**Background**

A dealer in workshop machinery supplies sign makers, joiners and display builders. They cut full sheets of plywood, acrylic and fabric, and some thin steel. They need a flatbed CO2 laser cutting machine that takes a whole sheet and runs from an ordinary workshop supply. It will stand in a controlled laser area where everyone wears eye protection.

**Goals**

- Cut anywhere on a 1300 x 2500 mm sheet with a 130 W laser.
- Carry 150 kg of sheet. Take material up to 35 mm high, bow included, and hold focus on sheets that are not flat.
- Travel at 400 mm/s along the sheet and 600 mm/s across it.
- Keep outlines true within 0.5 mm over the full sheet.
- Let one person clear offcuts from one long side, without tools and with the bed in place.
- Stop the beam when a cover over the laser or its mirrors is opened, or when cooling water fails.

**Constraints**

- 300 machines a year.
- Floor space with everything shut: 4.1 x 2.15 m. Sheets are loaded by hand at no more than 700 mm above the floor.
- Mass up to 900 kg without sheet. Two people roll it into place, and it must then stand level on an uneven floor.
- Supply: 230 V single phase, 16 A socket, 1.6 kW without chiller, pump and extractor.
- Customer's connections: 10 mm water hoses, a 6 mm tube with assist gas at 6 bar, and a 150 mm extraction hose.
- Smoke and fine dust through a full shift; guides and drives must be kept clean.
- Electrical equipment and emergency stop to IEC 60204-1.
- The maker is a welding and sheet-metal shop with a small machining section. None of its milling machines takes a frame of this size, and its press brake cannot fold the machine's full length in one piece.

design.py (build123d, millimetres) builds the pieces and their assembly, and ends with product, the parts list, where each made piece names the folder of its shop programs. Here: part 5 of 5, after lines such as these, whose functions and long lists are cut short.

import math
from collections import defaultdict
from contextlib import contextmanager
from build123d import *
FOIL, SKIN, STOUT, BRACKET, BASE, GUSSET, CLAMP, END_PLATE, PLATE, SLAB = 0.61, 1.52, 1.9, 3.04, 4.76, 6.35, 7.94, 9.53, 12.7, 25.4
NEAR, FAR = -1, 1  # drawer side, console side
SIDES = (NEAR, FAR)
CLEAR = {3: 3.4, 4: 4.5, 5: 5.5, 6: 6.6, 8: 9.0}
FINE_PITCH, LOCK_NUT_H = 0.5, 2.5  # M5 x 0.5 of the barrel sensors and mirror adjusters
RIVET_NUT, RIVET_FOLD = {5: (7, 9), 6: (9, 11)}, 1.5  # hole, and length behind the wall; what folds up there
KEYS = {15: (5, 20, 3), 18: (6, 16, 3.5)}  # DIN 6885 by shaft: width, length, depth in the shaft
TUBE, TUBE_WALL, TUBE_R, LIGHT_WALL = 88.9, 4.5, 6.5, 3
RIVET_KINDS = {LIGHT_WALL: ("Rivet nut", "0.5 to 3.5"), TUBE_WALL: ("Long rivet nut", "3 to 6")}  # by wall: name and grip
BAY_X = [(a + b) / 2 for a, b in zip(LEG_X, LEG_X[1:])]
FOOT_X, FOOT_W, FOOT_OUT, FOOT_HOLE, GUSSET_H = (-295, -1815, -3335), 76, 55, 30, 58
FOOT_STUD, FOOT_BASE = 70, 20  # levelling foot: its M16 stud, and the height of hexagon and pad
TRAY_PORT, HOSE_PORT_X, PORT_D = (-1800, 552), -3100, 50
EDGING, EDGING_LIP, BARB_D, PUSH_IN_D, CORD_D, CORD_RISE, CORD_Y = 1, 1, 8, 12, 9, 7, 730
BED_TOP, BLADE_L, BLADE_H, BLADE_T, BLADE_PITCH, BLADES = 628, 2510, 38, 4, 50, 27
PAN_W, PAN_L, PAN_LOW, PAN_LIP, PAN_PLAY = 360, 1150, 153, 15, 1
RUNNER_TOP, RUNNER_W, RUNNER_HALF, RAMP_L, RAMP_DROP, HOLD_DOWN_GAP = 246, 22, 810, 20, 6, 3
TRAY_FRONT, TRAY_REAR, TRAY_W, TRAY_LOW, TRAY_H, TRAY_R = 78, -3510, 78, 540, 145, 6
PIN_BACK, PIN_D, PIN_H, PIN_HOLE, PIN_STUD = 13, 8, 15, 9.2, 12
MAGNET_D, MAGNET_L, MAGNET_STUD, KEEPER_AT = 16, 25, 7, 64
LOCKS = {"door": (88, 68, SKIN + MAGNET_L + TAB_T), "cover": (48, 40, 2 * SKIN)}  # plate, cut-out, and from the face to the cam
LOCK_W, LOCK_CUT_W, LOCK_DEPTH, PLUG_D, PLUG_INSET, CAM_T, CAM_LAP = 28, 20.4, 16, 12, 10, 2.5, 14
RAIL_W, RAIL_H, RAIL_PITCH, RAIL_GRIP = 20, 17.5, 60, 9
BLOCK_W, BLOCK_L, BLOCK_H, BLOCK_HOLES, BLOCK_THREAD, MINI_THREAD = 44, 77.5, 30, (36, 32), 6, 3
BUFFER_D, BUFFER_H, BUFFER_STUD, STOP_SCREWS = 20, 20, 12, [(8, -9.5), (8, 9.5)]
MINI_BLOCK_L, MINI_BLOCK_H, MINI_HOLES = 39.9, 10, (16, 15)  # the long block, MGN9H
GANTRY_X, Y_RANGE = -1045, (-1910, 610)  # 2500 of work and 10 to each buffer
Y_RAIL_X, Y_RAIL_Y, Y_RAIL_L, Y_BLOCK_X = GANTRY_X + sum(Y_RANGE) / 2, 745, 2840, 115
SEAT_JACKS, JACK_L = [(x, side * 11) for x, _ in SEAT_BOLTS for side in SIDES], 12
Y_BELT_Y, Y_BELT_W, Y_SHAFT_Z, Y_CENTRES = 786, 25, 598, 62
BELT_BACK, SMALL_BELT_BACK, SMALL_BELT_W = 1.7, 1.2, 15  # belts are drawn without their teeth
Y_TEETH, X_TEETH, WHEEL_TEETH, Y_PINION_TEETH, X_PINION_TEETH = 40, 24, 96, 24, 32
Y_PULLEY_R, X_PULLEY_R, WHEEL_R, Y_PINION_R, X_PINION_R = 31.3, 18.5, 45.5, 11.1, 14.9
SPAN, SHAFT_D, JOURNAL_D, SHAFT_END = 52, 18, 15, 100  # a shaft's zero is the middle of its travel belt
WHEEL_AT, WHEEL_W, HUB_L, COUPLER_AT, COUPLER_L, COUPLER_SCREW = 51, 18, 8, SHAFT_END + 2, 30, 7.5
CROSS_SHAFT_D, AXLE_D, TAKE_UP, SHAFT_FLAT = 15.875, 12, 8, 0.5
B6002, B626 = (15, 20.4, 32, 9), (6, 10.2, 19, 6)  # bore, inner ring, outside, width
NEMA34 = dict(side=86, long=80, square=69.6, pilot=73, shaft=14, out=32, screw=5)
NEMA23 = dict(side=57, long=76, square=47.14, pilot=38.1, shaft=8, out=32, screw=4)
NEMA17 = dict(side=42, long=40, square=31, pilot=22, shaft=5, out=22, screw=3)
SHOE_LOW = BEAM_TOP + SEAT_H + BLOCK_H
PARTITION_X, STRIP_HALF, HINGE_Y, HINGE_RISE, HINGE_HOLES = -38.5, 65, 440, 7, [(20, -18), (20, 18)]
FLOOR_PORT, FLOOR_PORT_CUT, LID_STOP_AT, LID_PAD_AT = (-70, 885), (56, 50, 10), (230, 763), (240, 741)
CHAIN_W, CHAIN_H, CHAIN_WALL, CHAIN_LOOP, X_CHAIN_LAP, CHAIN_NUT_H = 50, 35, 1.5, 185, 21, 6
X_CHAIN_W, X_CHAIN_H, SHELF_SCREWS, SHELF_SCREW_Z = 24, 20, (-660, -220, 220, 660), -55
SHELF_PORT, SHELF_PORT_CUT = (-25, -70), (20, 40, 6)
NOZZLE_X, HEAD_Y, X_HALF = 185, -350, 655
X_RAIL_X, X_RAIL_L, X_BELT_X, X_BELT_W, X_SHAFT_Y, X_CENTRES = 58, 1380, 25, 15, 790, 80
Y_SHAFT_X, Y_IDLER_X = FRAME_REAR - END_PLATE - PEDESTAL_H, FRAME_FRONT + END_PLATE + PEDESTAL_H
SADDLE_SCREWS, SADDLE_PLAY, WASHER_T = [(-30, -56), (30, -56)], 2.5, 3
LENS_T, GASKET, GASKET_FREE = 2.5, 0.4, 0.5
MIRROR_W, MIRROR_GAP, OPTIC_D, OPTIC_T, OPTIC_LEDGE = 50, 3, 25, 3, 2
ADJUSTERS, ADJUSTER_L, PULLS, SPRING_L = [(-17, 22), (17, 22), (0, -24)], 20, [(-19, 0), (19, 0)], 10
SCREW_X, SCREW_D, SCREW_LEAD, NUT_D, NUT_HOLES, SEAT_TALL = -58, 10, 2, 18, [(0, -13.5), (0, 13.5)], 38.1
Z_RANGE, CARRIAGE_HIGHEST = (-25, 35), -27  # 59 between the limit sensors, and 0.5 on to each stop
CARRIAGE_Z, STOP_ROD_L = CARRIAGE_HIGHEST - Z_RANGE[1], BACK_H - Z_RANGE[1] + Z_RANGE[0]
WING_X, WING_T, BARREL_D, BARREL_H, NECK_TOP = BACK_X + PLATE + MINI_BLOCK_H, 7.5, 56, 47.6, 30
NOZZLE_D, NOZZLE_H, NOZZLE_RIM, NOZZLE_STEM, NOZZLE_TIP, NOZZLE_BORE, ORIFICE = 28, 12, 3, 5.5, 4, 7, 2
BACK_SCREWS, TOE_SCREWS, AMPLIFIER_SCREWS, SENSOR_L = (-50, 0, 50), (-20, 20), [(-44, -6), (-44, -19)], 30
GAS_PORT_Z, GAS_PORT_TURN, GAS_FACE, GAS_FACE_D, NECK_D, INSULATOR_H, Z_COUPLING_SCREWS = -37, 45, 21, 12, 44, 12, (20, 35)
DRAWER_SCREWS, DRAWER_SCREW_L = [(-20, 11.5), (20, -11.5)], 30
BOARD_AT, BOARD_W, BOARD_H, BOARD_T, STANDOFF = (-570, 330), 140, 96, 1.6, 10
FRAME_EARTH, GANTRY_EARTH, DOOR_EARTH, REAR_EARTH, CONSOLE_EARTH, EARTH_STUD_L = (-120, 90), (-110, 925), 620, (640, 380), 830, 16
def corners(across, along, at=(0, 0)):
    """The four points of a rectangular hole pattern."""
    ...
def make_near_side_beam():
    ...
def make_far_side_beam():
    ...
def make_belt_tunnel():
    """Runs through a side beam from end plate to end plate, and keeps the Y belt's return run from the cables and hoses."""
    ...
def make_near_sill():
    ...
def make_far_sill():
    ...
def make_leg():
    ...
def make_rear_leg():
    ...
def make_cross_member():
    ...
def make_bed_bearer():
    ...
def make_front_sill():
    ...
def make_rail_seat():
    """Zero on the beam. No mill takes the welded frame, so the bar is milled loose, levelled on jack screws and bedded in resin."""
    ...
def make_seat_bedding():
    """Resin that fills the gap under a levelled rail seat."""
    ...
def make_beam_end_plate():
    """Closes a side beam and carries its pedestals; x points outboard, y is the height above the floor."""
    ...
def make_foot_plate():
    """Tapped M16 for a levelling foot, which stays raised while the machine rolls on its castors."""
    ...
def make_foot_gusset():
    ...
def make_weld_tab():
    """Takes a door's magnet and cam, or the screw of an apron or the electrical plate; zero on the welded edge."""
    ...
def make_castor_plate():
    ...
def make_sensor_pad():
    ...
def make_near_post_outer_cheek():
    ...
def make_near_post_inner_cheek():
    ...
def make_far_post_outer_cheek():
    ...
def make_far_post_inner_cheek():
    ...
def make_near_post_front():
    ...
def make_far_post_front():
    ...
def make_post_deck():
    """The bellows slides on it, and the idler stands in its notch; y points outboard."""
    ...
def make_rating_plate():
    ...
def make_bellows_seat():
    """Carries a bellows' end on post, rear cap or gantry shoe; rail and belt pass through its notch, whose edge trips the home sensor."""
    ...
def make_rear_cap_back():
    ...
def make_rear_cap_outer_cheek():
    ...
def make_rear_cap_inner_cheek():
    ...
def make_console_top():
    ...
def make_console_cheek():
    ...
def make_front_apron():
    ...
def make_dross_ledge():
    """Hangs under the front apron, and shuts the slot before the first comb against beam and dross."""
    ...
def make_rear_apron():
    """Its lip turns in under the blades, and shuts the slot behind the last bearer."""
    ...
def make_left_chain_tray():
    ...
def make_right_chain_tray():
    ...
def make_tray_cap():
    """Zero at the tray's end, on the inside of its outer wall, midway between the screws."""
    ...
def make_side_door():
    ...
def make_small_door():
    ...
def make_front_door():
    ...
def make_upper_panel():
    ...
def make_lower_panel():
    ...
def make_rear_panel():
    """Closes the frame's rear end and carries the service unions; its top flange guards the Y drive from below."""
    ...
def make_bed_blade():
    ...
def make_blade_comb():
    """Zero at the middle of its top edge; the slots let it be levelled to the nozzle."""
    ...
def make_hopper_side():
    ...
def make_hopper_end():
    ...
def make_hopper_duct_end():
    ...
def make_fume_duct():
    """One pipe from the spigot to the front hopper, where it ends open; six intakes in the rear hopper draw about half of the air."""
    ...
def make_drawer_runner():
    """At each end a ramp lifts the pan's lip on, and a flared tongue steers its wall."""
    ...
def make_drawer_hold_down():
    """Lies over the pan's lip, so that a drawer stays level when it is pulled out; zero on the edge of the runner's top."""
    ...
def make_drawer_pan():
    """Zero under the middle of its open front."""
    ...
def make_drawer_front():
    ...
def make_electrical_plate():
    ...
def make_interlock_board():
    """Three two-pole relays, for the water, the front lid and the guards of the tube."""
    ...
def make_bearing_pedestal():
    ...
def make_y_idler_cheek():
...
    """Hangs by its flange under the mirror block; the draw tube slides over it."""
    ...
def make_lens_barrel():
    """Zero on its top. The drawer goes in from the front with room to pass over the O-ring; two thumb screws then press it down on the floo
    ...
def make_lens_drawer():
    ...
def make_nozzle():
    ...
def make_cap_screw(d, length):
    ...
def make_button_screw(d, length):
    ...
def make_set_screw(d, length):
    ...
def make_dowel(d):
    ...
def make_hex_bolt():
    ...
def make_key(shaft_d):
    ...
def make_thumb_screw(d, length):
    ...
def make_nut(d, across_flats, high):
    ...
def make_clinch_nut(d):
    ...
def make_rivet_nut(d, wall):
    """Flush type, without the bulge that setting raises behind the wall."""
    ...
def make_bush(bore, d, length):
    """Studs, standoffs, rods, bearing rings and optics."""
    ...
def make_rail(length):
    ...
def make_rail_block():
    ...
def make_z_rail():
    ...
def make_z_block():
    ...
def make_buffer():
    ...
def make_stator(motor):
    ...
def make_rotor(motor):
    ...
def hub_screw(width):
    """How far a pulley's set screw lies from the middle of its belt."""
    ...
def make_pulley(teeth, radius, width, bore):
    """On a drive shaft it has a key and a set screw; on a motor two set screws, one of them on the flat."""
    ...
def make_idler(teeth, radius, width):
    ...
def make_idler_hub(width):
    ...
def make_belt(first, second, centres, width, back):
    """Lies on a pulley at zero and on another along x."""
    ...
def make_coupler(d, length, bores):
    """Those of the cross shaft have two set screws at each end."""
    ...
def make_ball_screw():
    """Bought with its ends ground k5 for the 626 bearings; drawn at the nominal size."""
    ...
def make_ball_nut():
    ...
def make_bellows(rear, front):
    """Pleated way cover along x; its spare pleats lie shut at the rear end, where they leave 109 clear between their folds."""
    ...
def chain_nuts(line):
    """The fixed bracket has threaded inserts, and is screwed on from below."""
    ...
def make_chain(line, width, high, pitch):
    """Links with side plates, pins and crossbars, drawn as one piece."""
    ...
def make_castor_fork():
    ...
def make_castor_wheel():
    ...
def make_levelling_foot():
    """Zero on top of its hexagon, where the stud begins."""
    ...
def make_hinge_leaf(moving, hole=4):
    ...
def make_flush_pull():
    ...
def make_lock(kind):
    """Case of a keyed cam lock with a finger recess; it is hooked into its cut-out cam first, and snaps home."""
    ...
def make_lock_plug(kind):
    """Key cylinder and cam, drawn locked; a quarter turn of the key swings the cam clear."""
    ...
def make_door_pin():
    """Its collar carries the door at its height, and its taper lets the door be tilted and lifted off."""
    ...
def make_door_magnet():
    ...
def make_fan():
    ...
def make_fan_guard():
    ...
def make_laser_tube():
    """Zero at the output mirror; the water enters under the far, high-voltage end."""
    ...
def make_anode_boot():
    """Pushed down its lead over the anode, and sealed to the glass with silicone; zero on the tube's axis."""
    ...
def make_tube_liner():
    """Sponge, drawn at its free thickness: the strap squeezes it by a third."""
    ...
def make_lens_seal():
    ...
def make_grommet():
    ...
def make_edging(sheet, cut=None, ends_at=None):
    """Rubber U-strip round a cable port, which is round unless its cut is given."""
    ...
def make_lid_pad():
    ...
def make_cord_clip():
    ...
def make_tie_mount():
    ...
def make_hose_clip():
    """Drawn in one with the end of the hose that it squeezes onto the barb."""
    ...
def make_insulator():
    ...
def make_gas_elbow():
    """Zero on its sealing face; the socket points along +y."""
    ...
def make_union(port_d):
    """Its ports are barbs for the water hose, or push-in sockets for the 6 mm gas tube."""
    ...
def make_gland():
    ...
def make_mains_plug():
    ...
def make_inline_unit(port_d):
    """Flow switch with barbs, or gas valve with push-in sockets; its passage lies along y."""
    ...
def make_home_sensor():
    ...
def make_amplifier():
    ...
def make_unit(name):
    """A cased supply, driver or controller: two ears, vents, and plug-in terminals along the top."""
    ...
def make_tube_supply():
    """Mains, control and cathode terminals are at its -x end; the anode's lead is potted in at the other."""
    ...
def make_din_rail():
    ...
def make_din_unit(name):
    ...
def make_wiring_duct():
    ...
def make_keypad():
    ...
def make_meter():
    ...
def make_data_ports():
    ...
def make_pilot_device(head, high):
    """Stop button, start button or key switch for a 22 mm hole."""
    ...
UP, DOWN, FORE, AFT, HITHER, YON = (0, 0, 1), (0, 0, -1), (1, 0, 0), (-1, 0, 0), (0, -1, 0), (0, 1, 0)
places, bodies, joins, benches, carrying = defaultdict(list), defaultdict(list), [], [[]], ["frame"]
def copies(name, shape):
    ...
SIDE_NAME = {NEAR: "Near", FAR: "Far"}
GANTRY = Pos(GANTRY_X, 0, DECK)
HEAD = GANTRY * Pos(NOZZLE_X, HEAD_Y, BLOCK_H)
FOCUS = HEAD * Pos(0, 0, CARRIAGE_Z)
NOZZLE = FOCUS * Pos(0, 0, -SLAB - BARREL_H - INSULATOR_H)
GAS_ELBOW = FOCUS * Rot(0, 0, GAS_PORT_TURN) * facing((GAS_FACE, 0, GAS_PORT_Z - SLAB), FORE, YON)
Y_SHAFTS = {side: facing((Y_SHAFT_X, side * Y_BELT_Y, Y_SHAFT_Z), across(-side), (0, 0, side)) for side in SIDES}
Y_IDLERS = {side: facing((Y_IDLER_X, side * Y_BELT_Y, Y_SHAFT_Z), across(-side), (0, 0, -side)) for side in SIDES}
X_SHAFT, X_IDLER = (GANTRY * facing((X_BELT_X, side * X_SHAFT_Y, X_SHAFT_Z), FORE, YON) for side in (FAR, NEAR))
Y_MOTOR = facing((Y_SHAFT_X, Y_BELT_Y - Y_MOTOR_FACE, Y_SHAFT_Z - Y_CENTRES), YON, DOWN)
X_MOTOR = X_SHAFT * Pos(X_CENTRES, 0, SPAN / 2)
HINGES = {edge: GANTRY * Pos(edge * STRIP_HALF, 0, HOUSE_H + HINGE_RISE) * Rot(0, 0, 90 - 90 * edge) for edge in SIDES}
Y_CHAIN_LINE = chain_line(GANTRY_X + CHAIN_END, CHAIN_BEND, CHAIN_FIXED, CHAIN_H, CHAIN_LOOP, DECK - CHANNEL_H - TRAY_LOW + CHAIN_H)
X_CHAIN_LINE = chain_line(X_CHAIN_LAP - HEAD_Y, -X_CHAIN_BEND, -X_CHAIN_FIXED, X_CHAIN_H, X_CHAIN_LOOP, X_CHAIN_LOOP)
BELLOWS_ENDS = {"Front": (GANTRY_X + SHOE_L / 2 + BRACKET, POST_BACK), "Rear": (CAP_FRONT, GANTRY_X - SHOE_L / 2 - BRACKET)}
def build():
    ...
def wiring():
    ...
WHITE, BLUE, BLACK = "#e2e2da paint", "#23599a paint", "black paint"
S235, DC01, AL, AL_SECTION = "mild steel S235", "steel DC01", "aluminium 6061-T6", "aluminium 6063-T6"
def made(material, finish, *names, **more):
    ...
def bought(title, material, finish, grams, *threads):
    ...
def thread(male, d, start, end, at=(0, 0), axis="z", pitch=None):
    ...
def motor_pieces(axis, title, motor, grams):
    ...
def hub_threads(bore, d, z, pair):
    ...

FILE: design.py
def pulley_piece(title, width, bore, grams):
    return bought(f"timing pulley HTD {title}, bore {bore}" + " with keyway" * (bore in KEYS), AL, "aluminium", grams, *hub_threads(bore, bore + 12, hub_screw(width), bore not in KEYS))


def coupler_piece(title, material, d, bores, grams):
    return bought(title, material, material, grams, *[hole for side, bore in zip(SIDES, bores) for hole in hub_threads(bore, d, side * COUPLER_SCREW, JOURNAL_D in bores)])


def pieces():
    ring_seat = [thread(False, 27, 6.7, PLATE)]
    standards = {"Screw": "ISO4762", "Button screw": "ISO7380", "Clinch nut": "CLINCH", "Stud": "STUD", "Hex bolt": "ISO4017", "Nut": "ISO4032", "Lock nut": "ISO4035",
                 "Nyloc nut": "ISO10511", "Jack screw": "ISO4026", "Dowel pin": "ISO2338"}
    hinge, castor, screw = "butt hinge 60 x 60, steel, for M4", "swivel castor 100 mm, 250 kg", "ball screw 10 x 2 with flanged nut"
    door_lock, cover_lock = (f"snap-in flush cam lock with key, {plate} x {LOCK_W}" for plate, *_ in LOCKS.values())
    return {
        **made(S235, WHITE, "Near sill", "Far sill", "Cross member", "Leg", "Rear leg", "Near side beam", "Far side beam", "Bed bearer", "Front sill", "Belt tunnel",
               "Beam end plate", "Foot gusset", "Castor plate", "Weld tab", "Sensor pad", "Switch pad", "Fume duct"),
        **made(S235, WHITE, "Foot plate", threads=[thread(False, 16, 0, PLATE, (0, FOOT_HOLE))]),
        **made(DC01, WHITE, "Near post front", "Far post front", "Near post outer cheek", "Near post inner cheek", "Far post outer cheek", "Far post inner cheek",
               "Rear cap back", "Rear cap outer cheek", "Rear cap inner cheek", "Console top", "Console cheek", "Front apron", "Rear apron", "Tray cap",
               "Left chain tray", "Right chain tray", "Lower panel", "Rear panel", "Drawer runner", "Tube trough", "Top strip", "Near end box",
               "Far end box", "End frame", "Near chain channel", "Far chain channel", "Post deck", "Lid stop", "Drawer hold-down"),
        **made(DC01, BLUE, "Upper panel", "Side door", "Small door", "Front door", "Drawer front", "Drawer pan", "Front lid", "Tube lid", "Window frame", "End cover"),
        **made(DC01, BLACK, "Hopper side", "Hopper end", "Hopper duct end", "Blade comb", "Bellows seat", "Housing stool", "Chain shelf"),
        **made(S235, BLACK, "X drive base", "X idler base", "Y motor bracket"),
        **made(S235, "steel", "Rail seat"),
        **made("galvanised steel DX51D", "zinc steel", "Electrical plate", "Home flag", "Dross ledge"),
        **made("steel C45", "blackened steel", "Drive shaft", "Idler axle"),
        **made("steel C45", "steel", "Cross shaft"),
        **made(AL_SECTION, "#17171a anodised aluminium", "Bed blade", "X beam"),
        **made(AL_SECTION, "aluminium", "Outrigger"),
        **made(AL, "#17171a anodised aluminium", "Bearing pedestal", "Y idler cheek", "X idler cheek", "Y belt clamp", "X belt clamp", "Belt anchor", "Gantry shoe",
               "Beam riser", "Z motor seat", "Mirror post", "Tube saddle", "Tube strap", "Y end stop", "X end stop", "Tube arm", "Mirror bridge"),
        **made(AL, "aluminium", "Mirror block", "Head plate", "Head back plate", "Head toe", "Z carriage", "Draw tube", "Beam sleeve"),
        **made(AL, "aluminium", "Lens barrel", threads=[thread(False, 20, -BARREL_H, 6 - BARREL_H)]),
        **made(AL, "#17171a anodised aluminium", "Mirror plate", "Lens drawer", threads=ring_seat),
        **made("aluminium 5052-H32", "aluminium", "Rating plate"),
        **made("brass C360", "brass", "Optic ring", threads=[thread(True, 27, 2.5, 7.5)]),
        **made("copper", "copper", "Nozzle", threads=[thread(True, 11, 1.5, NOZZLE_STEM)]),
        **made("acrylic", "clear", "Window"),
        **made("stainless steel 304", "stainless steel", "Mirror spring"),
        **made("FR4", "green plastic", "Interlock board"),
        **{name: {"bought": f"{standards[kind]} {size}"} for name in places for kind, _, size in [name.rpartition(" ")] if kind in standards},
        "Set screw": {"bought": "ISO4026 M4x6"},
        "Earth stud": {"bought": "STUD M5x16"},
        "Standoff": {"bought": "STANDOFF M3x10"},
        "Z stop rod": {"bought": f"ROD M5x{STOP_ROD_L}"},
        "Lid pad": {"bought": "FOOT 10x1.5"},
        **{f"Key {w}": bought(f"parallel key DIN 6885 A {w} x {w} x {long}", "steel", "steel", 4) for w, long, _ in KEYS.values()},
        **{f"{kind} M{d}": bought(f"flush rivet nut M{d}, grip {grip}", "steel", "zinc steel", grams, thread(False, d, -wall - RIVET_FOLD, -wall - RIVET_NUT[d][1]))
           for d, grams in ((5, 1.6), (6, 3.6)) for wall, (kind, grip) in RIVET_KINDS.items()},
        "Seat bedding": bought("epoxy chocking resin", "epoxy resin", "grey plastic", 220),
        "Saddle washer": bought("thick washer DIN 7349 M6", "steel", "zinc steel", 4.6),
        "Tie mount": bought("self-adhesive cable tie mount 25 x 25", "PA6", "white plastic", 1.3),
        "Anode boot": bought("silicone high-voltage boot for a laser tube, 50 kV", "silicone", "red rubber", 30),
        **{f"{port} port edging": bought(f"rubber edge strip, {long} long", "rubber", "black rubber", grams)
           for port, long, grams in (("Tray", 100, 1), ("Hose", 157, 1.6), ("Console", 157, 1.1), ("Floor", 195, 1.3), ("Shelf", 110, 0.8))},
        "Cord clip": bought("self-adhesive cable clip 9 mm", "PA6", "white plastic", 1.3),
        "Hose clip": bought("spring hose clip for 10 mm hose", "steel", "zinc steel", 2),
        "Lens gasket": bought("silicone washer 25 x 22 x 0.5", "silicone", "red rubber", 0.07),
        "Lens seal": {"bought": "ORING 23x2"},
        **{f"Bearing {size} {ring}": bought(f"sealed ball bearing {size}-2RS C3", "steel", "steel", share * grams)
           for size, grams in ((6002, 30), (626, 8)) for ring, share in (("inner", 0.3), ("outer", 0.7))},
        "Toothed washer": bought("toothed lock washer DIN 6798 M5", "steel", "zinc steel", 0.3),
        "Grommet": bought("rubber grommet for a 12 mm hole", "rubber", "black rubber", 1),
        "Panel nut M16": bought("panel nut M16 x 1.5", "brass", "nickel", 6, thread(False, 16, 0, 4, pitch=1.5)),
        "Panel nut M22": bought("panel nut M22 x 1.5", "PA6", "black plastic", 2, thread(False, 22, 0, 5, pitch=1.5)),
        "Mirror adjuster": bought("knurled brass adjusting screw M5 x 0.5 x 20", "brass", "brass", 7, thread(True, 5, 0, -ADJUSTER_L, pitch=FINE_PITCH)),
        "Drawer screw": bought("knurled brass thumb screw M4 x 30", "brass", "brass", 7, thread(True, 4, 0, -DRAWER_SCREW_L)),
        "Y rail": bought("linear guide rail HGR20 x 2840, hardened and ground", "steel", "steel", 6280),
        "X rail": bought("linear guide rail HGR20 x 1380, hardened and ground", "steel", "steel", 3050),
        "Rail block": bought("linear guide ball carriage HGH20CA with wipers", "steel", "steel", 300, *[thread(False, 5, BLOCK_H, BLOCK_H - BLOCK_THREAD, at) for at in corners(*BLOCK_HOLES)]),
        "Z rail": bought("linear guide rail MGN9 x 115, hardened and ground", "steel", "steel", 44),
        "Z block": bought("linear guide ball carriage MGN9H", "steel", "steel", 26, *[thread(False, 3, MINI_BLOCK_H, MINI_BLOCK_H - MINI_THREAD, at) for at in corners(*MINI_HOLES)]),
        "Buffer": bought("rubber buffer 20 x 20 with M6 stud, 70 Shore", "rubber", "black rubber", 12, thread(True, 6, 0, -BUFFER_STUD)),
        **motor_pieces("Y", "stepper motor NEMA 34, tapped flange, 4.5 N m, 48 V 6 A", NEMA34, 2400),
        **motor_pieces("X", "stepper motor NEMA 23, tapped flange, 2 N m, 48 V 3 A", NEMA23, 1100),
        **motor_pieces("Z", "stepper motor NEMA 17, 0.45 N m, 48 V 1.5 A", NEMA17, 280),
        "Y pulley": pulley_piece("5M, 40 teeth", Y_BELT_W + 2, SHAFT_D, 215),
        "X pulley": pulley_piece("5M, 24 teeth", X_BELT_W + 2, SHAFT_D, 48),
        "Reduction wheel": pulley_piece("3M, 96 teeth", WHEEL_W, JOURNAL_D, 195),
        "Y pinion": pulley_piece("3M, 24 teeth", WHEEL_W, NEMA34["shaft"], 20),
        "X pinion": pulley_piece("3M, 32 teeth", WHEEL_W, NEMA23["shaft"], 38),
        "Y idler": bought("idler pulley HTD 5M, 40 teeth, on two ball bearings", AL, "aluminium", 220),
        "Y idler hub": bought("idler pulley HTD 5M, 40 teeth, on two ball bearings", "steel", "steel", 55),
        "X idler": bought("idler pulley HTD 5M, 24 teeth, on two ball bearings", AL, "aluminium", 55),
        "X idler hub": bought("idler pulley HTD 5M, 24 teeth, on two ball bearings", "steel", "steel", 60),
        "Y belt": bought("open timing belt HTD 5M x 25, steel cord", "rubber", "black rubber", 690),
        "X belt": bought("open timing belt HTD 5M x 15, steel cord", "rubber", "black rubber", 200),
        "Y reduction belt": bought("timing belt HTD 324-3M-15", "rubber", "black rubber", 13),
        "X reduction belt": bought("timing belt HTD 363-3M-15", "rubber", "black rubber", 15),
        "Shaft coupler": coupler_piece("rigid shaft coupler 15 to 15.875", "steel", 28, (JOURNAL_D, CROSS_SHAFT_D), 100),
        "Z coupling": coupler_piece("flexible shaft coupling 6 to 5", "aluminium", 18, (B626[0], NEMA17["shaft"]), 15),
        "Ball screw": bought(screw, "steel", "steel", 85),
        "Ball nut": bought(screw, "steel", "steel", 55),
        "Front bellows": bought("pleated way cover bellows, coated fabric, 156 x 128, front", "fabric", "#141416 fabric", 1500),
        "Rear bellows": bought("pleated way cover bellows, coated fabric, 156 x 128, rear", "fabric", "#141416 fabric", 1500),
        "Y chain": bought("cable chain 35 x 50, R75", "PA6", "black plastic", 1700, *[thread(False, 4, 0, CHAIN_NUT_H, at) for at in chain_nuts(Y_CHAIN_LINE)]),
        "X chain": bought("cable chain 20 x 24, R38", "PA6", "black plastic", 300, *[thread(False, 4, 0, CHAIN_NUT_H, at) for at in chain_nuts(X_CHAIN_LINE)]),
        "Castor fork": bought(castor, "steel", "zinc steel", 650),
        "Castor wheel": bought(castor, "PA6", "white plastic", 300),
        "Levelling foot": bought("levelling foot M16 x 70 with 50 mm pad", "steel", "zinc steel", 300, thread(True, 16, 0, FOOT_STUD)),
        "Hinge base": bought(hinge, "steel", BLACK, 70, *[thread(False, 4, -HINGE_RISE, -2, (-x, y)) for x, y in HINGE_HOLES]),
        "Plain hinge base": bought(hinge, "steel", BLACK, 70),
        "Hinge leaf": bought(hinge, "steel", BLACK, 60, *[thread(False, 4, -HINGE_RISE, -2, at) for at in HINGE_HOLES]),
        "Flush pull": bought("snap-in flush pull 106 x 40", "ABS", "chrome", 18),
        "Door lock": bought(door_lock, "ABS", "chrome", 20),
        "Door lock plug": bought(door_lock, "steel", "chrome", 45),
        "Cover lock": bought(cover_lock, "ABS", "chrome", 10),
        "Cover lock plug": bought(cover_lock, "steel", "chrome", 30),
        "Door pin": bought("tapered locating pin 8 x 15 with collar and M5 stud", "steel", "zinc steel", 7, thread(True, 5, 0, -PIN_STUD)),
        "Door magnet": bought("deep pot magnet 16 x 25 with M6 stud, 15 N", "steel", "zinc steel", 38, thread(True, 6, 0, -MAGNET_STUD)),
        "Fan": bought("fan 120 x 38, 24 V 6 W", "PBT-GF30", "black plastic", 260),
        "Fan guard": bought("fan guard 120", "ABS", "black plastic", 45),
        "Laser tube": bought("CO2 laser tube 130 W, 1680 x 80, water-cooled", "glass", "clear", 4500),
        "Tube liner": bought("self-adhesive sponge rubber strip 12.7 x 3", "foam", "black rubber", 1),
        "Mirror": bought("molybdenum laser mirror 25 x 3", "molybdenum", "chrome", 15),
        "Lens": bought("zinc selenide lens 25, focus 63.5", "glass", "#e8b020 plastic", 8),
        "Nozzle insulator": bought("ceramic nozzle holder M20 x 1 to M11", "ceramic", "white plastic", 30, thread(True, 20, 0, 5), thread(False, 11, -INSULATOR_H, -5)),
        "Gas elbow": bought("push-in swivel elbow M5 for 6 mm tube", "brass", "nickel", 12, thread(True, 5, 0, -5)),
        "Hose union": bought("bulkhead hose union M16 x 1.5", "brass", "brass", 45, thread(True, 16, 0, -12, pitch=1.5)),
        "Gas union": bought("bulkhead push-in union M16 x 1.5 for 6 mm tube", "brass", "nickel", 40, thread(True, 16, 0, -12, pitch=1.5)),
        "Cable gland": bought("cable gland M16 x 1.5 with strain relief", "PA6", "black plastic", 8, thread(True, 16, 0, -10, pitch=1.5)),
        "Mains plug": bought("mains plug IEC 60309, 230 V 16 A", "PA6", "blue plastic", 130),
        "Flow switch": bought("water flow switch 2 l/min, 24 V", "brass", "brass", 160),
        "Gas valve": bought("solenoid gas valve 24 V 5 W, 8 bar, 6 mm push-in ports, cleaned for oxygen", "brass", "black plastic", 190),
        "Home sensor": bought("inductive proximity sensor 24 V, 5 mm", "ABS", "red plastic", 30),
        "Limit sensor": bought("inductive proximity sensor M5 x 0.5, 24 V, 2.5 mm", "stainless steel 304", "stainless steel", 4, thread(True, 5, 0, SENSOR_L, pitch=FINE_PITCH)),
        "Height amplifier": bought("capacitive height sensor amplifier 24 V", AL, "aluminium", 50),
        "Tube supply": bought("CO2 laser power supply 230 V 1000 W, 38 mA, with current monitor output", AL, BLACK, 3600),
        "Drive supply": bought("power supply 230 V to 48 V 5 A", AL, "aluminium", 1000),
        "Logic supply": bought("power supply 230 V to 24 V 6 A", AL, "aluminium", 650),
        "Mains filter": bought("mains filter 230 V 16 A", "steel", "zinc steel", 250),
        "Y driver": bought("stepper driver 48 V 7.2 A", AL, BLACK, 600),
        "X driver": bought("stepper driver 48 V 4.2 A", AL, BLACK, 280),
        "Z driver": bought("stepper driver 48 V 2.2 A", AL, BLACK, 120),
        "Controller": bought("DSP laser motion controller 24 V 2 A", "ABS", "light grey plastic", 600),
        "Height controller": bought("height-following controller 24 V", "ABS", "light grey plastic", 250),
        "Breaker": bought("circuit breaker 2-pole C16, 230 V", "PA6", "white plastic", 220),
        "Contactor": bought("contactor 3-pole 230 V 18 A, coil 24 V, with two auxiliary contacts, one of them a mirror contact", "PA6", "grey plastic", 350),
        "Safety relay": bought("emergency stop safety relay 24 V, two safe contacts, monitored start", "PA6", "grey plastic", 180),
        "Terminal block": bought("DIN rail terminal block, 16 ways, 6 of them earth", "PA6", "grey plastic", 180),
        "DIN rail": bought("DIN rail 35 x 7.5 x 290", "steel", "zinc steel", 101),
        "Wiring duct": bought("slotted wiring duct 60 x 45", "PVC", "grey plastic", 400),
        "Keypad": bought("controller keypad with display, 24 V", "ABS", "#6c7a78 plastic", 260),
        "Current meter": bought("panel meter 50 mA", "ABS", "light grey plastic", 50),
        "Data ports": bought("panel socket module, 2 USB and RJ45", "ABS", "black plastic", 40),
        "Stop button": bought("emergency stop button 22 mm, twist release, 24 V", "PA6", "red plastic", 60, thread(True, 22, 0, -12, pitch=1.5)),
        "Start button": bought("push button 22 mm, 24 V", "PA6", "green plastic", 40, thread(True, 22, 0, -12, pitch=1.5)),
        "Key switch": bought("key switch 22 mm, 24 V", "zinc", "chrome", 70, thread(True, 22, 0, -12, pitch=1.5)),
    }


def joint(name, kind, on, place, axis, moves=None, **more):
    return {"name": name, "type": kind, "on": on, "moves": moves or name, "at": list(place.position), "axis": list(axis), **more}


if __name__ == "__main__":
    build()
    assembly = Compound(children=[
        *copies("Near sill", make_near_sill()),  # Near sill
        *copies("Cross member", make_cross_member()),  # Cross member
        *copies("Far sill", make_far_sill()),  # Far sill
        *copies("Leg", make_leg()),  # Leg
        *copies("Rear leg", make_rear_leg()),  # Rear leg
        *copies("Near side beam", make_near_side_beam()),  # Near side beam
        *copies("Belt tunnel", make_belt_tunnel()),  # Belt tunnel
        *copies("Rail seat", make_rail_seat()),  # Rail seat
        *copies("Seat bedding", make_seat_bedding()),  # Seat bedding
        *copies("Beam end plate", make_beam_end_plate()),  # Beam end plate
        *copies("Foot plate", make_foot_plate()),  # Foot plate
        *copies("Foot gusset", make_foot_gusset()),  # Foot gusset
        *copies("Castor plate", make_castor_plate()),  # Castor plate
        *copies("Weld tab", make_weld_tab()),  # Weld tab
        *copies("Far side beam", make_far_side_beam()),  # Far side beam
        *copies("Sensor pad", make_sensor_pad()),  # Sensor pad
        *copies("Drawer runner", make_drawer_runner()),  # Drawer runner
        *copies("Drawer hold-down", make_drawer_hold_down()),  # Drawer hold-down
        *copies("Hopper side", make_hopper_side()),  # Hopper side
        *copies("Hopper end", make_hopper_end()),  # Hopper end
        *copies("Hopper duct end", make_hopper_duct_end()),  # Hopper duct end
        *copies("Fume duct", make_fume_duct()),  # Fume duct
        *copies("Bed bearer", make_bed_bearer()),  # Bed bearer
        *copies("Lower panel", make_lower_panel()),  # Lower panel
        *copies("Near post front", make_near_post_front()),  # Near post front
        *copies("Near post outer cheek", make_near_post_outer_cheek()),  # Near post outer cheek
        *copies("Near post inner cheek", make_near_post_inner_cheek()),  # Near post inner cheek
        *copies("Bellows seat", make_bellows_seat()),  # Bellows seat
        *copies("Post deck", make_post_deck()),  # Post deck
        *copies("Far post front", make_far_post_front()),  # Far post front
        *copies("Far post outer cheek", make_far_post_outer_cheek()),  # Far post outer cheek
        *copies("Far post inner cheek", make_far_post_inner_cheek()),  # Far post inner cheek
        *copies("Earth stud", make_bush(0, 5, EARTH_STUD_L)),  # Earth stud
        *copies("Toothed washer", make_bush(5.3, 10, 0.6)),  # Toothed washer
        *copies("Front sill", make_front_sill()),  # Front sill
        *copies("Tray port edging", make_edging(TUBE_WALL, ends_at=TRAY_LOW + STOUT + 1 - TRAY_PORT[1])),  # Tray port edging
        *copies("Hose port edging", make_edging(TUBE_WALL)),  # Hose port edging
        *copies("Console port edging", make_edging(STOUT)),  # Console port edging
        *copies("Cord clip", make_cord_clip()),  # Cord clip
        *copies("Castor fork", make_castor_fork()),  # Castor fork
        *copies("Castor wheel", make_castor_wheel()),  # Castor wheel
        *copies("Levelling foot", make_levelling_foot()),  # Levelling foot
        *copies("Lock nut M16", make_nut(16, 24, 8)),  # Lock nut M16
        *copies("Rivet nut M6", make_rivet_nut(6, LIGHT_WALL)),  # Rivet nut M6
        *copies("Long rivet nut M6", make_rivet_nut(6, TUBE_WALL)),  # Long rivet nut M6
        *copies("Blade comb", make_blade_comb()),  # Blade comb
        *copies("Bed blade", make_bed_blade()),  # Bed blade
        *copies("Y rail", make_rail(Y_RAIL_L)),  # Y rail
        *copies("Rail block", make_rail_block()),  # Rail block
        *copies("Buffer", make_buffer()),  # Buffer
        *copies("Y end stop", make_y_end_stop()),  # Y end stop
        *copies("Grommet", make_grommet()),  # Grommet
        *copies("Home sensor", make_home_sensor()),  # Home sensor
        *copies("Y motor bracket", make_y_motor_bracket()),  # Y motor bracket
        *copies("Y stator", make_stator(NEMA34)),  # Y stator
        *copies("Y rotor", make_rotor(NEMA34)),  # Y rotor
        *copies("Y pinion", make_pulley(Y_PINION_TEETH, Y_PINION_R, WHEEL_W, NEMA34["shaft"])),  # Y pinion
        *copies("Drive shaft", make_drive_shaft()),  # Drive shaft
        *copies("Key 6", make_key(SHAFT_D)),  # Key 6
        *copies("Y pulley", make_pulley(Y_TEETH, Y_PULLEY_R, Y_BELT_W + 2, SHAFT_D)),  # Y pulley
        *copies("Bearing 6002 inner", make_bush(B6002[0], B6002[1], B6002[3])),  # Bearing 6002 inner
        *copies("Bearing 6002 outer", make_bush(B6002[1] + 0.06, *B6002[2:])),  # Bearing 6002 outer
        *copies("Bearing pedestal", make_bearing_pedestal()),  # Bearing pedestal
        *copies("Idler axle", make_idler_axle()),  # Idler axle
        *copies("Y idler hub", make_idler_hub(Y_BELT_W + 2)),  # Y idler hub
        *copies("Y idler", make_idler(Y_TEETH, Y_PULLEY_R, Y_BELT_W + 2)),  # Y idler
        *copies("Y idler cheek", make_y_idler_cheek()),  # Y idler cheek
        *copies("Cross shaft", make_cross_shaft()),  # Cross shaft
        *copies("Shaft coupler", make_coupler(28, COUPLER_L, (JOURNAL_D, CROSS_SHAFT_D))),  # Shaft coupler
        *copies("Key 5", make_key(JOURNAL_D)),  # Key 5
        *copies("Reduction wheel", make_pulley(WHEEL_TEETH, WHEEL_R, WHEEL_W, JOURNAL_D)),  # Reduction wheel
        *copies("Y reduction belt", make_belt(WHEEL_R, Y_PINION_R, Y_CENTRES, SMALL_BELT_W, SMALL_BELT_BACK)),  # Y reduction belt
        *copies("Y belt", make_belt(Y_PULLEY_R, Y_PULLEY_R, Y_IDLER_X - Y_SHAFT_X, Y_BELT_W, BELT_BACK)),  # Y belt
        *copies("Y belt clamp", make_y_belt_clamp()),  # Y belt clamp
        *copies("Belt anchor", make_belt_anchor()),  # Belt anchor
        *copies("Gantry shoe", make_gantry_shoe()),  # Gantry shoe
        *copies("Housing stool", make_housing_stool()),  # Housing stool
        *copies("Beam riser", make_beam_riser()),  # Beam riser
        *copies("X beam", make_x_beam()),  # X beam

        *copies("Outrigger", make_outrigger()),  # Outrigger
        *copies("Chain shelf", make_chain_shelf()),  # Chain shelf
        *copies("Shelf port edging", make_edging(STOUT, SHELF_PORT_CUT)),  # Shelf port edging
        *copies("X rail", make_rail(X_RAIL_L)),  # X rail
        *copies("X end stop", make_x_end_stop()),  # X end stop
        *copies("X drive base", make_x_drive_base()),  # X drive base
        *copies("X idler base", make_x_idler_base()),  # X idler base
        *copies("X stator", make_stator(NEMA23)),  # X stator
        *copies("X rotor", make_rotor(NEMA23)),  # X rotor
        *copies("X pinion", make_pulley(X_PINION_TEETH, X_PINION_R, WHEEL_W, NEMA23["shaft"])),  # X pinion
        *copies("X pulley", make_pulley(X_TEETH, X_PULLEY_R, X_BELT_W + 2, SHAFT_D)),  # X pulley
        *copies("X idler hub", make_idler_hub(X_BELT_W + 2)),  # X idler hub
        *copies("X idler", make_idler(X_TEETH, X_PULLEY_R, X_BELT_W + 2)),  # X idler
        *copies("X idler cheek", make_x_idler_cheek()),  # X idler cheek
        *copies("X reduction belt", make_belt(WHEEL_R, X_PINION_R, X_CENTRES, SMALL_BELT_W, SMALL_BELT_BACK)),  # X reduction belt
        *copies("Head back plate", make_head_back_plate()),  # Head back plate
        *copies("Z rail", make_z_rail()),  # Z rail
        *copies("Z block", make_z_block()),  # Z block
        *copies("Z carriage", make_z_carriage()),  # Z carriage
        *copies("Draw tube", make_draw_tube()),  # Draw tube
        *copies("Hex bolt M4x8", make_hex_bolt()),  # Hex bolt M4x8
        *copies("Z stop rod", make_bush(0, 5, -STOP_ROD_L)),  # Z stop rod
        *copies("Lens barrel", make_lens_barrel()),  # Lens barrel
        *copies("Lens seal", make_lens_seal()),  # Lens seal
        *copies("Nozzle insulator", make_insulator()),  # Nozzle insulator
        *copies("Nozzle", make_nozzle()),  # Nozzle
        *copies("Gas elbow", make_gas_elbow()),  # Gas elbow
        *copies("Height amplifier", make_amplifier()),  # Height amplifier
        *copies("Ball screw", make_ball_screw()),  # Ball screw
        *copies("Ball nut", make_ball_nut()),  # Ball nut
        *copies("Bearing 626 inner", make_bush(B626[0], B626[1], B626[3])),  # Bearing 626 inner
        *copies("Bearing 626 outer", make_bush(B626[1] + 0.06, *B626[2:])),  # Bearing 626 outer
        *copies("Head toe", make_head_toe()),  # Head toe
        *copies("Head plate", make_head_plate()),  # Head plate
        *copies("Limit sensor", make_bush(0, 5, SENSOR_L)),  # Limit sensor
        *copies("Lock nut M5x0.5", make_nut(5, 8, LOCK_NUT_H)),  # Lock nut M5x0.5
        *copies("Home flag", make_home_flag()),  # Home flag
        *copies("Z coupling", make_coupler(18, 25, (B626[0], NEMA17["shaft"]))),  # Z coupling
        *copies("Z motor seat", make_z_motor_seat()),  # Z motor seat
        *copies("Z stator", make_stator(NEMA17)),  # Z stator
        *copies("Z rotor", make_rotor(NEMA17)),  # Z rotor
        *copies("Beam sleeve", make_beam_sleeve()),  # Beam sleeve
        *copies("Mirror block", make_mirror_block()),  # Mirror block
        *copies("Mirror plate", make_mirror_plate()),  # Mirror plate
        *copies("Mirror spring", make_mirror_spring()),  # Mirror spring
        *copies("Mirror adjuster", make_thumb_screw(5, ADJUSTER_L)),  # Mirror adjuster
        *copies("Mirror", make_bush(0, OPTIC_D, OPTIC_T)),  # Mirror
        *copies("Optic ring", make_optic_ring()),  # Optic ring
        *copies("Lens drawer", make_lens_drawer()),  # Lens drawer
        *copies("Lens gasket", make_bush(22, OPTIC_D, GASKET_FREE)),  # Lens gasket
        *copies("Lens", make_bush(0, OPTIC_D, LENS_T)),  # Lens
        *copies("Drawer screw", make_thumb_screw(4, DRAWER_SCREW_L)),  # Drawer screw
        *copies("X belt", make_belt(X_PULLEY_R, X_PULLEY_R, 2 * X_SHAFT_Y, X_BELT_W, BELT_BACK)),  # X belt
        *copies("X belt clamp", make_x_belt_clamp()),  # X belt clamp
        *copies("X chain", make_chain(X_CHAIN_LINE, X_CHAIN_W, X_CHAIN_H, 25)),  # X chain
        *copies("Tube trough", make_tube_trough()),  # Tube trough
        *copies("Top strip", make_top_strip()),  # Top strip
        *copies("Near end box", make_near_end_box()),  # Near end box
        *copies("Lid stop", make_lid_stop()),  # Lid stop
        *copies("End frame", make_end_frame()),  # End frame
        *copies("Far end box", make_far_end_box()),  # Far end box
        *copies("Switch pad", make_switch_pad()),  # Switch pad
        *copies("Floor port edging", make_edging(SKIN, FLOOR_PORT_CUT)),  # Floor port edging
        *copies("Lid pad", make_lid_pad()),  # Lid pad
        *copies("Tie mount", make_tie_mount()),  # Tie mount
        *copies("Mirror bridge", make_mirror_bridge()),  # Mirror bridge
        *copies("Mirror post", make_mirror_post()),  # Mirror post
        *copies("Tube arm", make_tube_arm()),  # Tube arm
        *copies("Tube saddle", make_tube_saddle()),  # Tube saddle
        *copies("Saddle washer", make_bush(6.4, 17, WASHER_T)),  # Saddle washer
        *copies("Tube liner", make_tube_liner()),  # Tube liner
        *copies("Laser tube", make_laser_tube()),  # Laser tube
        *copies("Anode boot", make_anode_boot()),  # Anode boot
        *copies("Hose clip", make_hose_clip()),  # Hose clip
        *copies("Tube strap", make_tube_strap()),  # Tube strap
        *copies("Tube lid", make_tube_lid()),  # Tube lid
        *copies("Hinge leaf", make_hinge_leaf(moving=True)),  # Hinge leaf
        *copies("Hinge base", make_hinge_leaf(moving=False)),  # Hinge base
        *copies("Plain hinge base", make_hinge_leaf(moving=False, hole=CLEAR[4])),  # Plain hinge base
        *copies("Front lid", make_front_lid()),  # Front lid
        *copies("Window", make_window()),  # Window
        *copies("Window frame", make_window_frame()),  # Window frame
        *copies("Flush pull", make_flush_pull()),  # Flush pull
        *copies("End cover", make_end_cover()),  # End cover
        *copies("Cover lock", make_lock("cover")),  # Cover lock
        *copies("Cover lock plug", make_lock_plug("cover")),  # Cover lock plug
        *copies("Fan", make_fan()),  # Fan
        *copies("Fan guard", make_fan_guard()),  # Fan guard
        *copies("Nyloc nut M4", make_nut(4, 7, 5)),  # Nyloc nut M4
        *copies("Key switch", make_pilot_device(24, 12)),  # Key switch
        *copies("Start button", make_pilot_device(22, 10)),  # Start button
        *copies("Data ports", make_data_ports()),  # Data ports
        *copies("Rating plate", make_rating_plate()),  # Rating plate
        *copies("Electrical plate", make_electrical_plate()),  # Electrical plate
        *copies("Standoff", make_bush(3, 4.2, STANDOFF)),  # Standoff
        *copies("Cable gland", make_gland()),  # Cable gland
        *copies("Interlock board", make_interlock_board()),  # Interlock board
        *copies("Tube supply", make_tube_supply()),  # Tube supply
        *copies("Drive supply", make_unit("Drive supply")),  # Drive supply
        *copies("Logic supply", make_unit("Logic supply")),  # Logic supply
        *copies("Mains filter", make_unit("Mains filter")),  # Mains filter
        *copies("Y driver", make_unit("Y driver")),  # Y driver
        *copies("X driver", make_unit("X driver")),  # X driver
        *copies("Z driver", make_unit("Z driver")),  # Z driver
        *copies("Controller", make_unit("Controller")),  # Controller
        *copies("Height controller", make_unit("Height controller")),  # Height controller
        *copies("Wiring duct", make_wiring_duct()),  # Wiring duct
        *copies("DIN rail", make_din_rail()),  # DIN rail
        *copies("Breaker", make_din_unit("Breaker")),  # Breaker
        *copies("Contactor", make_din_unit("Contactor")),  # Contactor
        *copies("Safety relay", make_din_unit("Safety relay")),  # Safety relay
        *copies("Terminal block", make_din_unit("Terminal block")),  # Terminal block
        *copies("Rear panel", make_rear_panel()),  # Rear panel
        *copies("Hose union", make_union(BARB_D)),  # Hose union
        *copies("Gas union", make_union(PUSH_IN_D)),  # Gas union
        *copies("Flow switch", make_inline_unit(BARB_D)),  # Flow switch
        *copies("Gas valve", make_inline_unit(PUSH_IN_D)),  # Gas valve
        *copies("Mains plug", make_mains_plug()),  # Mains plug
        *copies("Console top", make_console_top()),  # Console top
        *copies("Console cheek", make_console_cheek()),  # Console cheek
        *copies("Keypad", make_keypad()),  # Keypad
        *copies("Current meter", make_meter()),  # Current meter
        *copies("Stop button", make_pilot_device(40, 32)),  # Stop button
        *copies("Rear apron", make_rear_apron()),  # Rear apron
        *copies("Front apron", make_front_apron()),  # Front apron
        *copies("Dross ledge", make_dross_ledge()),  # Dross ledge
        *copies("Rear cap back", make_rear_cap_back()),  # Rear cap back
        *copies("Rear cap outer cheek", make_rear_cap_outer_cheek()),  # Rear cap outer cheek
        *copies("Rear cap inner cheek", make_rear_cap_inner_cheek()),  # Rear cap inner cheek
        *copies("Front bellows", make_bellows(*BELLOWS_ENDS["Front"])),  # Front bellows
        *copies("Rear bellows", make_bellows(*BELLOWS_ENDS["Rear"])),  # Rear bellows
        *copies("Near chain channel", make_near_chain_channel()),  # Near chain channel
        *copies("Y chain", make_chain(Y_CHAIN_LINE, CHAIN_W, CHAIN_H, 50)),  # Y chain
        *copies("Left chain tray", make_left_chain_tray()),  # Left chain tray
        *copies("Tray cap", make_tray_cap()),  # Tray cap
        *copies("Right chain tray", make_right_chain_tray()),  # Right chain tray
        *copies("Far chain channel", make_far_chain_channel()),  # Far chain channel
        *copies("Rivet nut M5", make_rivet_nut(5, LIGHT_WALL)),  # Rivet nut M5
        *copies("Long rivet nut M5", make_rivet_nut(5, TUBE_WALL)),  # Long rivet nut M5
        *copies("Upper panel", make_upper_panel()),  # Upper panel
        *copies("Door lock", make_lock("door")),  # Door lock
        *copies("Door lock plug", make_lock_plug("door")),  # Door lock plug
        *copies("Door pin", make_door_pin()),  # Door pin
        *copies("Door magnet", make_door_magnet()),  # Door magnet
        *copies("Side door", make_side_door()),  # Side door
        *copies("Small door", make_small_door()),  # Small door
        *copies("Front door", make_front_door()),  # Front door
        *copies("Drawer pan", make_drawer_pan()),  # Drawer pan
        *copies("Drawer front", make_drawer_front()),  # Drawer front
        *copies("Button screw M3x6", make_button_screw(3, 6)),  # Button screw M3x6
        *copies("Button screw M4x6", make_button_screw(4, 6)),  # Button screw M4x6
        *copies("Button screw M4x8", make_button_screw(4, 8)),  # Button screw M4x8
        *copies("Button screw M4x10", make_button_screw(4, 10)),  # Button screw M4x10
        *copies("Button screw M4x12", make_button_screw(4, 12)),  # Button screw M4x12
        *copies("Button screw M5x10", make_button_screw(5, 10)),  # Button screw M5x10
        *copies("Button screw M5x12", make_button_screw(5, 12)),  # Button screw M5x12
        *copies("Button screw M6x10", make_button_screw(6, 10)),  # Button screw M6x10
        *copies("Button screw M6x16", make_button_screw(6, 16)),  # Button screw M6x16
        *copies("Clinch nut M4", make_clinch_nut(4)),  # Clinch nut M4
        *copies("Clinch nut M5", make_clinch_nut(5)),  # Clinch nut M5
        *copies("Dowel pin 4x12", make_dowel(4)),  # Dowel pin 4x12
        *copies("Dowel pin 6x40", make_dowel(6)),  # Dowel pin 6x40
        *copies("Jack screw M5x12", make_set_screw(5, JACK_L)),  # Jack screw M5x12
        *copies("Nut M3", make_nut(3, 5.5, 2.4)),  # Nut M3
        *copies("Nut M5", make_nut(5, 8, 4.7)),  # Nut M5
        *copies("Panel nut M16", make_nut(16, 21, 4)),  # Panel nut M16
        *copies("Panel nut M22", make_nut(22, 27, 5)),  # Panel nut M22
        *copies("Screw M3x10", make_cap_screw(3, 10)),  # Screw M3x10
        *copies("Screw M3x25", make_cap_screw(3, 25)),  # Screw M3x25
        *copies("Screw M3x55", make_cap_screw(3, 55)),  # Screw M3x55
        *copies("Screw M4x10", make_cap_screw(4, 10)),  # Screw M4x10
        *copies("Screw M4x12", make_cap_screw(4, 12)),  # Screw M4x12
        *copies("Screw M4x16", make_cap_screw(4, 16)),  # Screw M4x16
        *copies("Screw M4x20", make_cap_screw(4, 20)),  # Screw M4x20
        *copies("Screw M4x35", make_cap_screw(4, 35)),  # Screw M4x35
        *copies("Screw M4x50", make_cap_screw(4, 50)),  # Screw M4x50
        *copies("Screw M4x60", make_cap_screw(4, 60)),  # Screw M4x60
        *copies("Screw M5x12", make_cap_screw(5, 12)),  # Screw M5x12
        *copies("Screw M5x14", make_cap_screw(5, 14)),  # Screw M5x14
        *copies("Screw M5x16", make_cap_screw(5, 16)),  # Screw M5x16
        *copies("Screw M5x18", make_cap_screw(5, 18)),  # Screw M5x18
        *copies("Screw M5x20", make_cap_screw(5, 20)),  # Screw M5x20
        *copies("Screw M5x25", make_cap_screw(5, 25)),  # Screw M5x25
        *copies("Screw M5x30", make_cap_screw(5, 30)),  # Screw M5x30
        *copies("Screw M5x50", make_cap_screw(5, 50)),  # Screw M5x50
        *copies("Screw M5x55", make_cap_screw(5, 55)),  # Screw M5x55
        *copies("Screw M6x14", make_cap_screw(6, 14)),  # Screw M6x14
        *copies("Screw M6x25", make_cap_screw(6, 25)),  # Screw M6x25
        *copies("Screw M6x40", make_cap_screw(6, 40)),  # Screw M6x40
        *copies("Screw M8x16", make_cap_screw(8, 16)),  # Screw M8x16
        *copies("Set screw", make_set_screw(4, 6)),  # Set screw
        *copies("Stud M3x10", make_bush(0, 3, 10)),  # Stud M3x10
        *copies("Stud M5x12", make_bush(0, 5, 12)),  # Stud M5x12
    ])

    product = {
        "name": "Flatbed CO2 laser cutter 1300 x 2500",
        "yearly": 300,
        "pieces": pieces(),
        "bodies": dict(bodies),
        "joins": joins,
        # Each open lid lies past its centre on the other lid's hinges, so only one is open at a time.
        "joints": [
            joint("Y", "slide", "frame", Pos(GANTRY_X, 0, SHOE_LOW), FORE, "gantry", range=Y_RANGE),
            joint("X", "slide", "gantry", GANTRY * Pos(X_RAIL_X, HEAD_Y, RAIL_H), YON, "carriage", range=[-X_HALF - HEAD_Y, X_HALF - HEAD_Y]),
            joint("Z", "slide", "carriage", FOCUS * Pos(SCREW_X, 0, 0), UP, "focus", range=Z_RANGE),
            joint("Y shaft", "hinge", "frame", Y_SHAFTS[FAR], YON),
            joint("Y rotor", "hinge", "frame", Y_MOTOR, YON),
            *[joint(f"{SIDE_NAME[side]} idler", "hinge", "frame", Y_IDLERS[side], YON) for side in SIDES],
            joint("X shaft", "hinge", "gantry", X_SHAFT, FORE),
            joint("X rotor", "hinge", "gantry", X_MOTOR, FORE),
            joint("X idler", "hinge", "gantry", X_IDLER, FORE),
            joint("Z screw", "hinge", "carriage", HEAD * Pos(SCREW_X, 0, 0), UP),
            joint("front lid", "hinge", "gantry", HINGES[1], YON, range=[0, 180], holds_by="hand"),
            joint("tube lid", "hinge", "gantry", HINGES[-1], YON, range=[0, 180], holds_by="hand", after={"front lid": 180}),
            *[joint(f"drawer {k + 1}", "slide", "frame", Pos(x, 0, RUNNER_TOP), HITHER, range=[0, PAN_L], comes_out=True) for k, x in enumerate(BAY_X[:2])],
        ],
        "stops": [
            {"joint": "Y", "at": Y_RANGE[0], "between": ["Bellows seat-3", "Buffer-1"]},
            {"joint": "Y", "at": Y_RANGE[1], "between": ["Bellows seat-4", "Buffer-2"]},
            {"joint": "X", "at": -X_HALF - HEAD_Y, "between": ["Rail block-5", "Buffer-5"]},
            {"joint": "X", "at": X_HALF - HEAD_Y, "between": ["Rail block-5", "Buffer-6"]},
            {"joint": "Z", "at": Z_RANGE[0], "between": ["Z stop rod-1", "Head toe-1"]},
            {"joint": "Z", "at": Z_RANGE[1], "between": ["Z stop rod-1", "Head plate-1"]},
            {"joint": "front lid", "at": 0, "between": ["Front lid-1", "Plain hinge base-1"]},
            {"joint": "front lid", "at": 180, "between": ["Front lid-1", "Lid pad-2"]},
            {"joint": "tube lid", "at": 0, "between": ["Tube lid-1", "Lid pad-1"]},
            {"joint": "tube lid", "at": 180, "between": ["Tube lid-1", "Hinge base-1"]},
            *[{"joint": f"drawer {k}", "at": 0, "between": [f"Drawer front-{k}", f"Lower panel-{k}"]} for k in (1, 2)],
        ],
        "couples": [
            {"follows": "Y shaft", "drive": "Y", "ratio": 360 / (5 * Y_TEETH), "between": ["Y pulley-2", "Y belt clamp-2"], "belt": "Y belt-2"},
            {"follows": "Y rotor", "drive": "Y shaft", "ratio": WHEEL_TEETH / Y_PINION_TEETH, "between": ["Y pinion-1", "Reduction wheel-1"], "belt": "Y reduction belt-1"},
            *[{"follows": f"{SIDE_NAME[side]} idler", "drive": "Y shaft", "between": [f"Y idler-{k}", f"Y pulley-{k}"], "belt": f"Y belt-{k}"} for k, side in zip((1, 2), SIDES)],
            {"follows": "X shaft", "drive": "X", "ratio": 360 / (5 * X_TEETH), "between": ["X pulley-1", "X belt clamp-1"], "belt": "X belt-1"},
            {"follows": "X rotor", "drive": "X shaft", "ratio": WHEEL_TEETH / X_PINION_TEETH, "between": ["X pinion-1", "Reduction wheel-2"], "belt": "X reduction belt-1"},
            {"follows": "X idler", "drive": "X shaft", "between": ["X idler-1", "X pulley-1"], "belt": "X belt-1"},
            {"follows": "Z screw", "drive": "Z", "ratio": -360 / SCREW_LEAD, "between": ["Ball screw-1", "Ball nut-1"], "unit": True},
        ],
        # Running torque is about half the holding torque: Y 2.2 N m through 50 mm a turn, X 0.9 N m through 40 mm.
        # Y's peak is what its reduction belt carries. Z's driver is set to 0.6 A, 0.17 N m through 2 mm, which the 626 bearings bear.
        # Asked, with drag: Y 195 N for 80 kg at 1.5 m/s2, X 65 N at 8 m/s2, Z 15 N. Without power the Z motor's detent holds five times the slide's weight.
        "drives": [
            {"joint": "Y", "by": ["Y stator-1", "Y rotor-1"], "rated": 260, "peak": 400, "speed": 400},
            {"joint": "X", "by": ["X stator-1", "X rotor-1"], "rated": 135, "peak": 280, "speed": 600},
            {"joint": "Z", "by": ["Z stator-1", "Z rotor-1"], "rated": 220, "peak": 450, "speed": 30},
        ],
        "tools": [{"on": "Nozzle-1", "at": list((NOZZLE * Pos(0, 0, -NOZZLE_H)).position), "payload_kg": 0}],
        "slings": [*[[f"{name}-{k}", "frame", "gantry"] for name in ("Front bellows", "Rear bellows", "Y chain") for k in (1, 2)], ["X chain-1", "gantry", "carriage"]],
        # Supply rails
        #   230 V, 11 A: mains cord, rear gland, breaker C16, filter; to the logic supply, and through both contactors to the drive supply and, by the near chain, the tube supply.
        #   48 V, 5 A: drive supply, to the drivers of Y (7.2 A for a 6 A motor), X (4.2 A for 3 A) and Z (2.2 A for 1.5 A).
        #   24 V, 6 A: logic supply, through the terminal block to controller, height controller, interlock board, stop circuit and both fans.
        #   28 kV, 30 mA: tube supply on the gantry, by a fixed 0.4 m lead to the booted anode; the cathode returns straight to it.
        #     The console's meter reads the supply's low-voltage monitor output, which comes down the control cable.
        #   Earth: cord to terminal block, and on to bare studs on plate, frame, front door, rear panel, console and gantry housing; a strap bridges the tube lid's hinge.
        # Motors: Y by the far beam; X by the far chain; Z by the far chain and the X chain. None has a brake or an encoder.
        # Sensors: Y and X home to the controller; Z limits and nozzle amplifier to the height controller.
        # Interlock: the flow switch works relay K1, the front lid's sensor K2, and those of the tube lid and both end covers, in series, K3.
        #   One pole of each lies in the tube supply's enable line. The second poles of K1 and K2 go to the controller's water and door inputs,
        #   which halt the axes and the fire signal until the job is resumed at the keypad; that of K3 lies in the safety relay's input.
        # Stop circuit: stop button, key switch and K3 lie in the safety relay's input; the start button and both contactors' mirror contacts lie in its start loop,
        #   so a welded contactor bars the next start. Each of its two contacts feeds one coil. The contactors' poles lie in series; a stop cuts all three drives and the tube.
        #   The controller works the gas valve through the third poles, so a stop shuts the gas; the other auxiliary contacts, in series, make the controller abort the job.
        "cables": wiring(),
        "order": benches[0],
        "show": [
            {"move": {"Y": 300, "X": -200, "Z": 20}, "seconds": 0.8},
            {"move": {"Z": -20, "front lid": 180}, "seconds": 1.4},
            {"move": {"X": 700}, "seconds": 1.5, "steady": True},
            {"move": {"Y": -400}, "seconds": 1.8, "steady": True},
            {"move": {"X": -200}, "seconds": 1.5, "steady": True},
            {"move": {"Y": 0, "X": 0, "Z": 0, "front lid": 0}, "seconds": 1.2},
        ],
        "carries": [{"on": [f"Bed blade-{k + 1}" for k in range(BLADES)], "newtons": 1500}],
        "spec": {"grams": 700000, "volts": 230, "watts": 1600,
                 "flows": [{"of": "air", "bar": 6, "in": list((GAS_ELBOW * Pos(0, 18, 14)).position), "out": list((NOZZLE * Pos(0, 0, 1 - NOZZLE_H)).position), "bore": 1.8}]},
    }
